**Short strut channel for mounting building services**

**Who needs it**
- Electricians and pipe fitters who fix conduit, pipe, cable tray and lamps to walls, or hang them on rods.
- They want to place fittings anywhere along a bar, without drilling or welding, and often work overhead.

**Product**
- A straight strut channel in the trade's 2 ft (610 mm) length.
- Volume: 20,000 a year.
- Cost: middle of the range. Buyers pay something for easy handling, but compare prices closely.

**Must fit**
- 1-5/8 in metal framing to MFMA-4: 41.3 mm square outside, 22.2 mm mouth, lips turned in 7.1 mm.
- Standard channel nuts, up to 35 mm long and 20 mm wide, entered through the mouth and given a quarter turn.
- Bolts and rods up to 1/2 in or M12, with stiff square plate washers: 40 mm outside the bar, 34 mm inside.

**Targets**
- Mass: 0.7 kg at most.
- A fixing place at least every 60 mm, the first within 30 mm of each end, with 12 mm or more of adjustment along the bar.
- Load: 2 kN spread along a bar hung from two rods near its ends, or 1 kN on any one fitting, including a straight pull out of the mouth. No permanent bend.
- Sag: 1/240 of the span at most.

**Use and environment**
- Damp plant rooms and sheltered outdoor walls.
- Fitters cut bars shorter on site and won't repaint the ends.
- No burrs where hands, cables, supports or washers touch.

**Maker**
- A metal products firm with saws, machining centres, turning, welding, and punches and presses set up for flat sheet. It buys rolled, drawn, extruded, cast and moulded stock, and coating, from outside suppliers.

## Design

## What the standard fixes, and what it leaves open

The framing standard settles the outline: 41.3 mm square, a 22.2 mm mouth and lips 7.1 mm deep. I choose the material, the wall, the corners, the fixing places and the way to make them.

I size for 2.2 kN spread and 1.1 kN on one fitting, a tenth above the brief. There are three load cases:

- **Bar hung on two rods.** The rods stand in the end slots. At the far ends of their adjustment they are about 575 mm apart. The moment is 2,200 × 575 / 8 = 158,000 N·mm. A single 1.1 kN load at midspan gives the same: 1,100 × 575 / 4.
- **Nut pulling on the lips.** Each lip takes 550 N at its tip and tries to unroll.
- **Fixing pulling on the back.** The washer must carry the load across the slot to the side walls.

On a wall, a fitting can also push across or along the bar. I haven't yet worked out the side walls' bending or the nut's grip for 1.1 kN in those directions; both are needed before release.

## Light enough overhead, bare at the cut ends

The mass limit and the unpainted site cuts decide the material and the route together.

| Option | At the brief's limits | Verdict |
|---|---|---|
| Galvanised steel, roll formed, same wall | 209 cm³ × 7.85 g/cm³ = 1.6 kg; site cuts expose bare steel | Too heavy |
| Steel thinned to 0.7 kg | Wall about 1.05 mm; lip bending rises above 600 MPa | Lips open |
| Pultruded glass fibre | Modulus about 20 GPa, so sag is about 4 mm against 2.4 mm allowed | Too soft |
| Aluminium sheet, roll formed | Inside radii of one wall thickness need 43.5 mm of width | Doesn't fit 41.3 mm |
| Aluminium, extruded | 0.56 kg; tight inside corners; no coating to break | Chosen |

The roll-formed width follows from the hooked lip. Each side needs a wall, two inside radii and another wall: 22.2 + 2 × (4 × 2.66) = 43.5 mm. A 2.38 mm wall would just fit, but the same radii at the back would leave only 31.8 mm flat for the 34 mm washer. An extrusion die can make much tighter corners.

The alloy is 6063-T6. It extrudes cleanly and yields at 170 MPa or more. I hold the working stress to 0.6 of that, 102 MPa.

## A wall between the nut and the lips

The wall is 2.66 mm, 12 gauge on the steel scale, and it has a limit on each side.

- **Too thick:** a 35 mm nut must lie crosswise between the side walls. That limits the wall to (41.3 − 35) / 2 = 3.15 mm, before any clearance. At 2.66 mm the inside is 35.98 mm wide and the nut has about 1 mm of play. The nut's diagonal is about 40 mm, so its two square corners stop against the walls and it can't spin with the bolt; the other two are rounded to let it make its quarter turn.
- **Too thin:** the lip tip is 6.9 mm from the middle of the side wall, so the moment is 550 × 6.9 = 3,800 N·mm. I assume the pull from a 20 mm nut spreads over 40 mm of channel. Bending is then 3,800 / (40 × 2.66² / 6) = 80 MPa, and direct tension adds 5 MPa. A 2.0 mm wall would see about 156 MPa in bending alone.

## Corners that do different work

- **Lip roots:** 1.5 mm inside and 3.5 mm outside. The metal across the outer corner is 2.9 mm thick, a little more than the wall, where the nut's pull turns from the lip into the side.
- **Mouth edges:** the same 3.5 mm radius leads the nut in. Together with the outer corner radius, it leaves each 9.55 mm shoulder only 2.55 mm of true flat for fittings to bear on.
- **Back corners:** 0.5 mm inside leaves a 35 mm flat for the 34 mm inside washer. The outside radius is 3.16 mm, one wall more, so the thickness stays even round the bend.
- **Lip tips:** fully round, 1.33 mm radius, to sit in the nut's grooves.

## Fixing places that survive a site cut

Round holes would give no useful adjustment. One long slot would cut the back in two. I use a row of separate slots along the centre line.

Each slot is 28.6 × 14.3 mm. A 12.7 mm bolt has 0.8 mm of clearance on each side and 15.9 mm of travel. The pitch is 50.8 mm, which leaves 22.2 mm of solid back between slots. Doubling the pitch would save half the cutting but miss the 60 mm target.

Twelve pitches make 609.6 mm, the trade length. Each end falls midway between slot places, so the first slot centre is 25.4 mm in and the saw meets no slot. A fitter can cut midway between any two slots and get the same kind of end, less half the saw kerf.

Both rims of each slot have a 0.3 mm chamfer. The outside seats on a wall and the inside takes a washer, so neither can carry a burr.

## Bending at a slot

The weakest section passes through a slot: 323 mm², with a second moment of about 66,800 mm⁴ and its farthest edge 21.1 mm from the neutral axis.

- Stress: 158,000 × 21.1 / 66,800 = 50 MPa.
- Sag, taking the slotted section all along: 5 × 2,200 × 575³ / (384 × 69,000 × 66,800) = 1.2 mm.
- Back at a rod, with 1.1 kN pressed evenly beside the slot by a 34 mm washer: 550 × 7.2 / (34 × 2.66² / 6) = 99 MPa. A stiff washer bears nearer the walls, which lowers it.

The slot rims see a higher local stress, at most about 3 × 50 = 150 MPa, as at a round hole. That is below yield and matters little under a steady load, but I don't offer the bar for vibrating machinery.

## One die, one saw cut, one milling set-up

| Piece | Count | Material | Process | What it asks of the shape |
|---|---|---|---|---|
| Channel | 1 | Aluminium 6063-T6, bare | Bought extrusion, sawn to length; slots milled and chamfered in one set-up | Symmetric section, even wall, rounded tips; one slot shape in one flat wall; parallel sides to clamp |

At 20,000 a year the shop uses about 12 km of profile, which easily justifies a die. The die's tongue fills the cavity and is held only through the mouth. Its area is about 2.7 times the mouth width squared, under the usual limit of 3.

Piercing the slots would be quicker, but the shop's presses take flat sheet, not a hollow section that needs a mandrel inside. I therefore mill them. A 12.7 mm end mill fits the 14.3 mm slot. A 12.7 mm dovetail cutter also passes through it to chamfer the inner rim from above, so the bar isn't turned over.

Sawn ends are brushed and the bar is washed. It gets no coating.

## What the fitter adds

The product has one piece, with nothing to assemble at the factory. Nuts, bolts, washers and clamps are sold separately. On site the order is:

1. Cut between slots if needed, and deburr.
2. Fix the back through at least two slots, with plate washers.
3. Press each nut in, turn it a quarter turn and slide it to its place.
4. Lay the fitting across the shoulders and tighten its bolt.

## Check against the brief

| Target | Result | Verdict |
|---|---|---|
| 41.3 mm square, 22.2 mm mouth, 7.1 mm lips | As stated | Met |
| 35 × 20 mm nut | 22.2 mm mouth, 35.98 mm inside | Met |
| Bolts to 1/2 in or M12; plate washers | 14.3 mm slots; 35 mm inside flat | Met |
| 2 ft length | 609.6 mm | Met |
| 0.7 kg at most | 0.56 kg | Met |
| Fixing every 60 mm, first within 30 mm | 50.8 and 25.4 mm | Met |
| 12 mm adjustment | 15.9 mm with a 1/2 in bolt | Met |
| 2 kN spread, no permanent bend | 50 MPa in bending and 99 MPa in the back at 2.2 kN, against 102 MPa | Met by calculation |
| 1 kN on any one fitting | 85 MPa in the lip at 1.1 kN, away from the ends; 114 MPa at a cut end | Open at the ends and for sideways and lengthwise loads; the rest to be tested |
| Sag 1/240 of span | 1.2 mm against 2.4 mm | Met by calculation |
| Damp sites, unpainted cuts | Bare aluminium throughout | To be tested |
| No burrs | Slots chamfered, ends brushed | Met as made; site cuts need deburring |
| 20,000 a year | One die, stock cutters | Met in principle; milling capacity to be confirmed |
| Mid-range cost | – | Not costed; die, profile and milling prices to be obtained first |

These weak spots remain:

- **Nuts flush with a cut end.** The pull spreads one way only, over about 30 mm, and the lip stress rises to about 114 MPa. That is below yield but above my limit, so the edge of a fully loaded nut belongs at least 10 mm from the end. The brief wants fittings anywhere, so this stays open: either the buyer agrees to the 10 mm, or the wall grows to 2.9 mm, which gives about 93 MPa.
- **Small washers.** A 24 mm round washer stops 6 mm short of each side wall, so its load bends the back. Full loads need the plate washers.
- **Milling time.** I estimate 1.1 minutes a bar, or 20,000 × 1.1 / 60 = 370 hours a year. A piercing press with a mandrel is the first saving to look at.
- **Mixed metals.** Wet sites need stainless or coated fasteners, and bare copper must be kept off the bar.

design.py (build123d, millimetres) builds the pieces and their assembly, and ends with product, the parts list, where each made piece names the folder of its shop programs. Its other words: bodies: what moves as one, the first standing still; order: each copy with the way it comes from, and how far; stands: false if it is held, hung or bolted down; mounted: what a wall, door or bench holds; carries: the load of its use; yearly: how many are made in a year; spec: the ratings, loads, sizes and flows of such a product.

FILE: design.py
from build123d import *


# Section: MFMA-4 strut, 1-5/8 x 1-5/8 in, which takes standard channel nuts and fittings
WIDTH = 41.3
HEIGHT = 41.3
WALL = 2.66  # 12 gauge
MOUTH = 22.2  # 7/8 in between the lips
LIP_DEPTH = 7.1  # 9/32 in from shoulder to tip
BACK_INSIDE_R = 0.5
LIP_INSIDE_R = 1.5  # the root that carries a channel nut's pull
LIP_OUTSIDE_R = 3.5

# Slots: 1-1/8 x 9/16 in, for bolts and rods up to 1/2 in or M12
SLOT_LENGTH = 28.6
SLOT_WIDTH = 14.3
SLOT_PITCH = 50.8
SLOT_COUNT = 12
EDGE_BREAK = 0.3  # both rims of each slot, so that the support and the washer seat on no burr

LENGTH = SLOT_COUNT * SLOT_PITCH  # 2 ft, cut midway between slots


def make_channel():
    """Extruded channel along y, shoulders on z = 0, slotted back uppermost."""
    on_base = (Align.CENTER, Align.MIN)
    tip_r = WALL / 2
    with BuildPart() as channel:
        with BuildSketch(Plane.XZ) as profile:
            # Back, sides and shoulders
            Rectangle(WIDTH, HEIGHT, align=on_base)
            offset(amount=-WALL, mode=Mode.SUBTRACT)
            # Lip returns, with the mouth between them
            Rectangle(MOUTH + 2 * WALL, LIP_DEPTH - tip_r, align=on_base)
            Rectangle(MOUTH, LIP_DEPTH, align=on_base, mode=Mode.SUBTRACT)
            # Corners of the lips and of the back
            fillet(profile.vertices().group_by(Axis.Y)[1], LIP_INSIDE_R)
            fillet(profile.vertices().group_by(Axis.Y)[0], LIP_OUTSIDE_R)
            fillet(profile.vertices().group_by(Axis.Y)[-2], BACK_INSIDE_R)
            fillet(profile.vertices().group_by(Axis.Y)[-1], BACK_INSIDE_R + WALL)
            # Round tips, on which the grooves of a channel nut sit
            with Locations((0, LIP_DEPTH - tip_r)), GridLocations(MOUTH + WALL, 0, 2, 1):
                Circle(tip_r)
        extrude(amount=LENGTH / 2, both=True)

        # One row of slots along the back; milled, as the shop's punches take only sheet
        with BuildSketch(Plane.XY.offset(HEIGHT)):
            with GridLocations(0, SLOT_PITCH, 1, SLOT_COUNT):
                SlotOverall(SLOT_LENGTH, SLOT_WIDTH, rotation=90)
        extrude(amount=-WALL, mode=Mode.SUBTRACT)
        back_faces = channel.faces().filter_by(Plane.XY).sort_by(Axis.Z)[-2:]
        chamfer([edge for face in back_faces for rim in face.inner_wires() for edge in rim.edges()], EDGE_BREAK)
    return channel.part


if __name__ == "__main__":
    channel = make_channel()
    assembly = Compound(children=[
        Location((0, 0, 0)) * channel,  # Channel-1
    ])

product = {
    "name": "Slotted aluminium strut channel",
    "yearly": 20000,
    "pieces": {"Channel": {"folder": "channel", "material": "aluminium 6063-T6", "finish": "aluminium"}},
    "bodies": {"frame": ["Channel-1"]},
    "order": [{"put": ["Channel-1"]}],
    "stands": False,
    "mounted": ["Channel-1"],  # held only at two or more slots, by the fitter's bolts or rods
    "carries": [{"on": ["Channel-1"], "newtons": 2200}],  # estimated working load, spread along the span
    "spec": {"size": [WIDTH, LENGTH, HEIGHT], "grams": 560, "mates": [["Channel-1", "strut"]]},
}
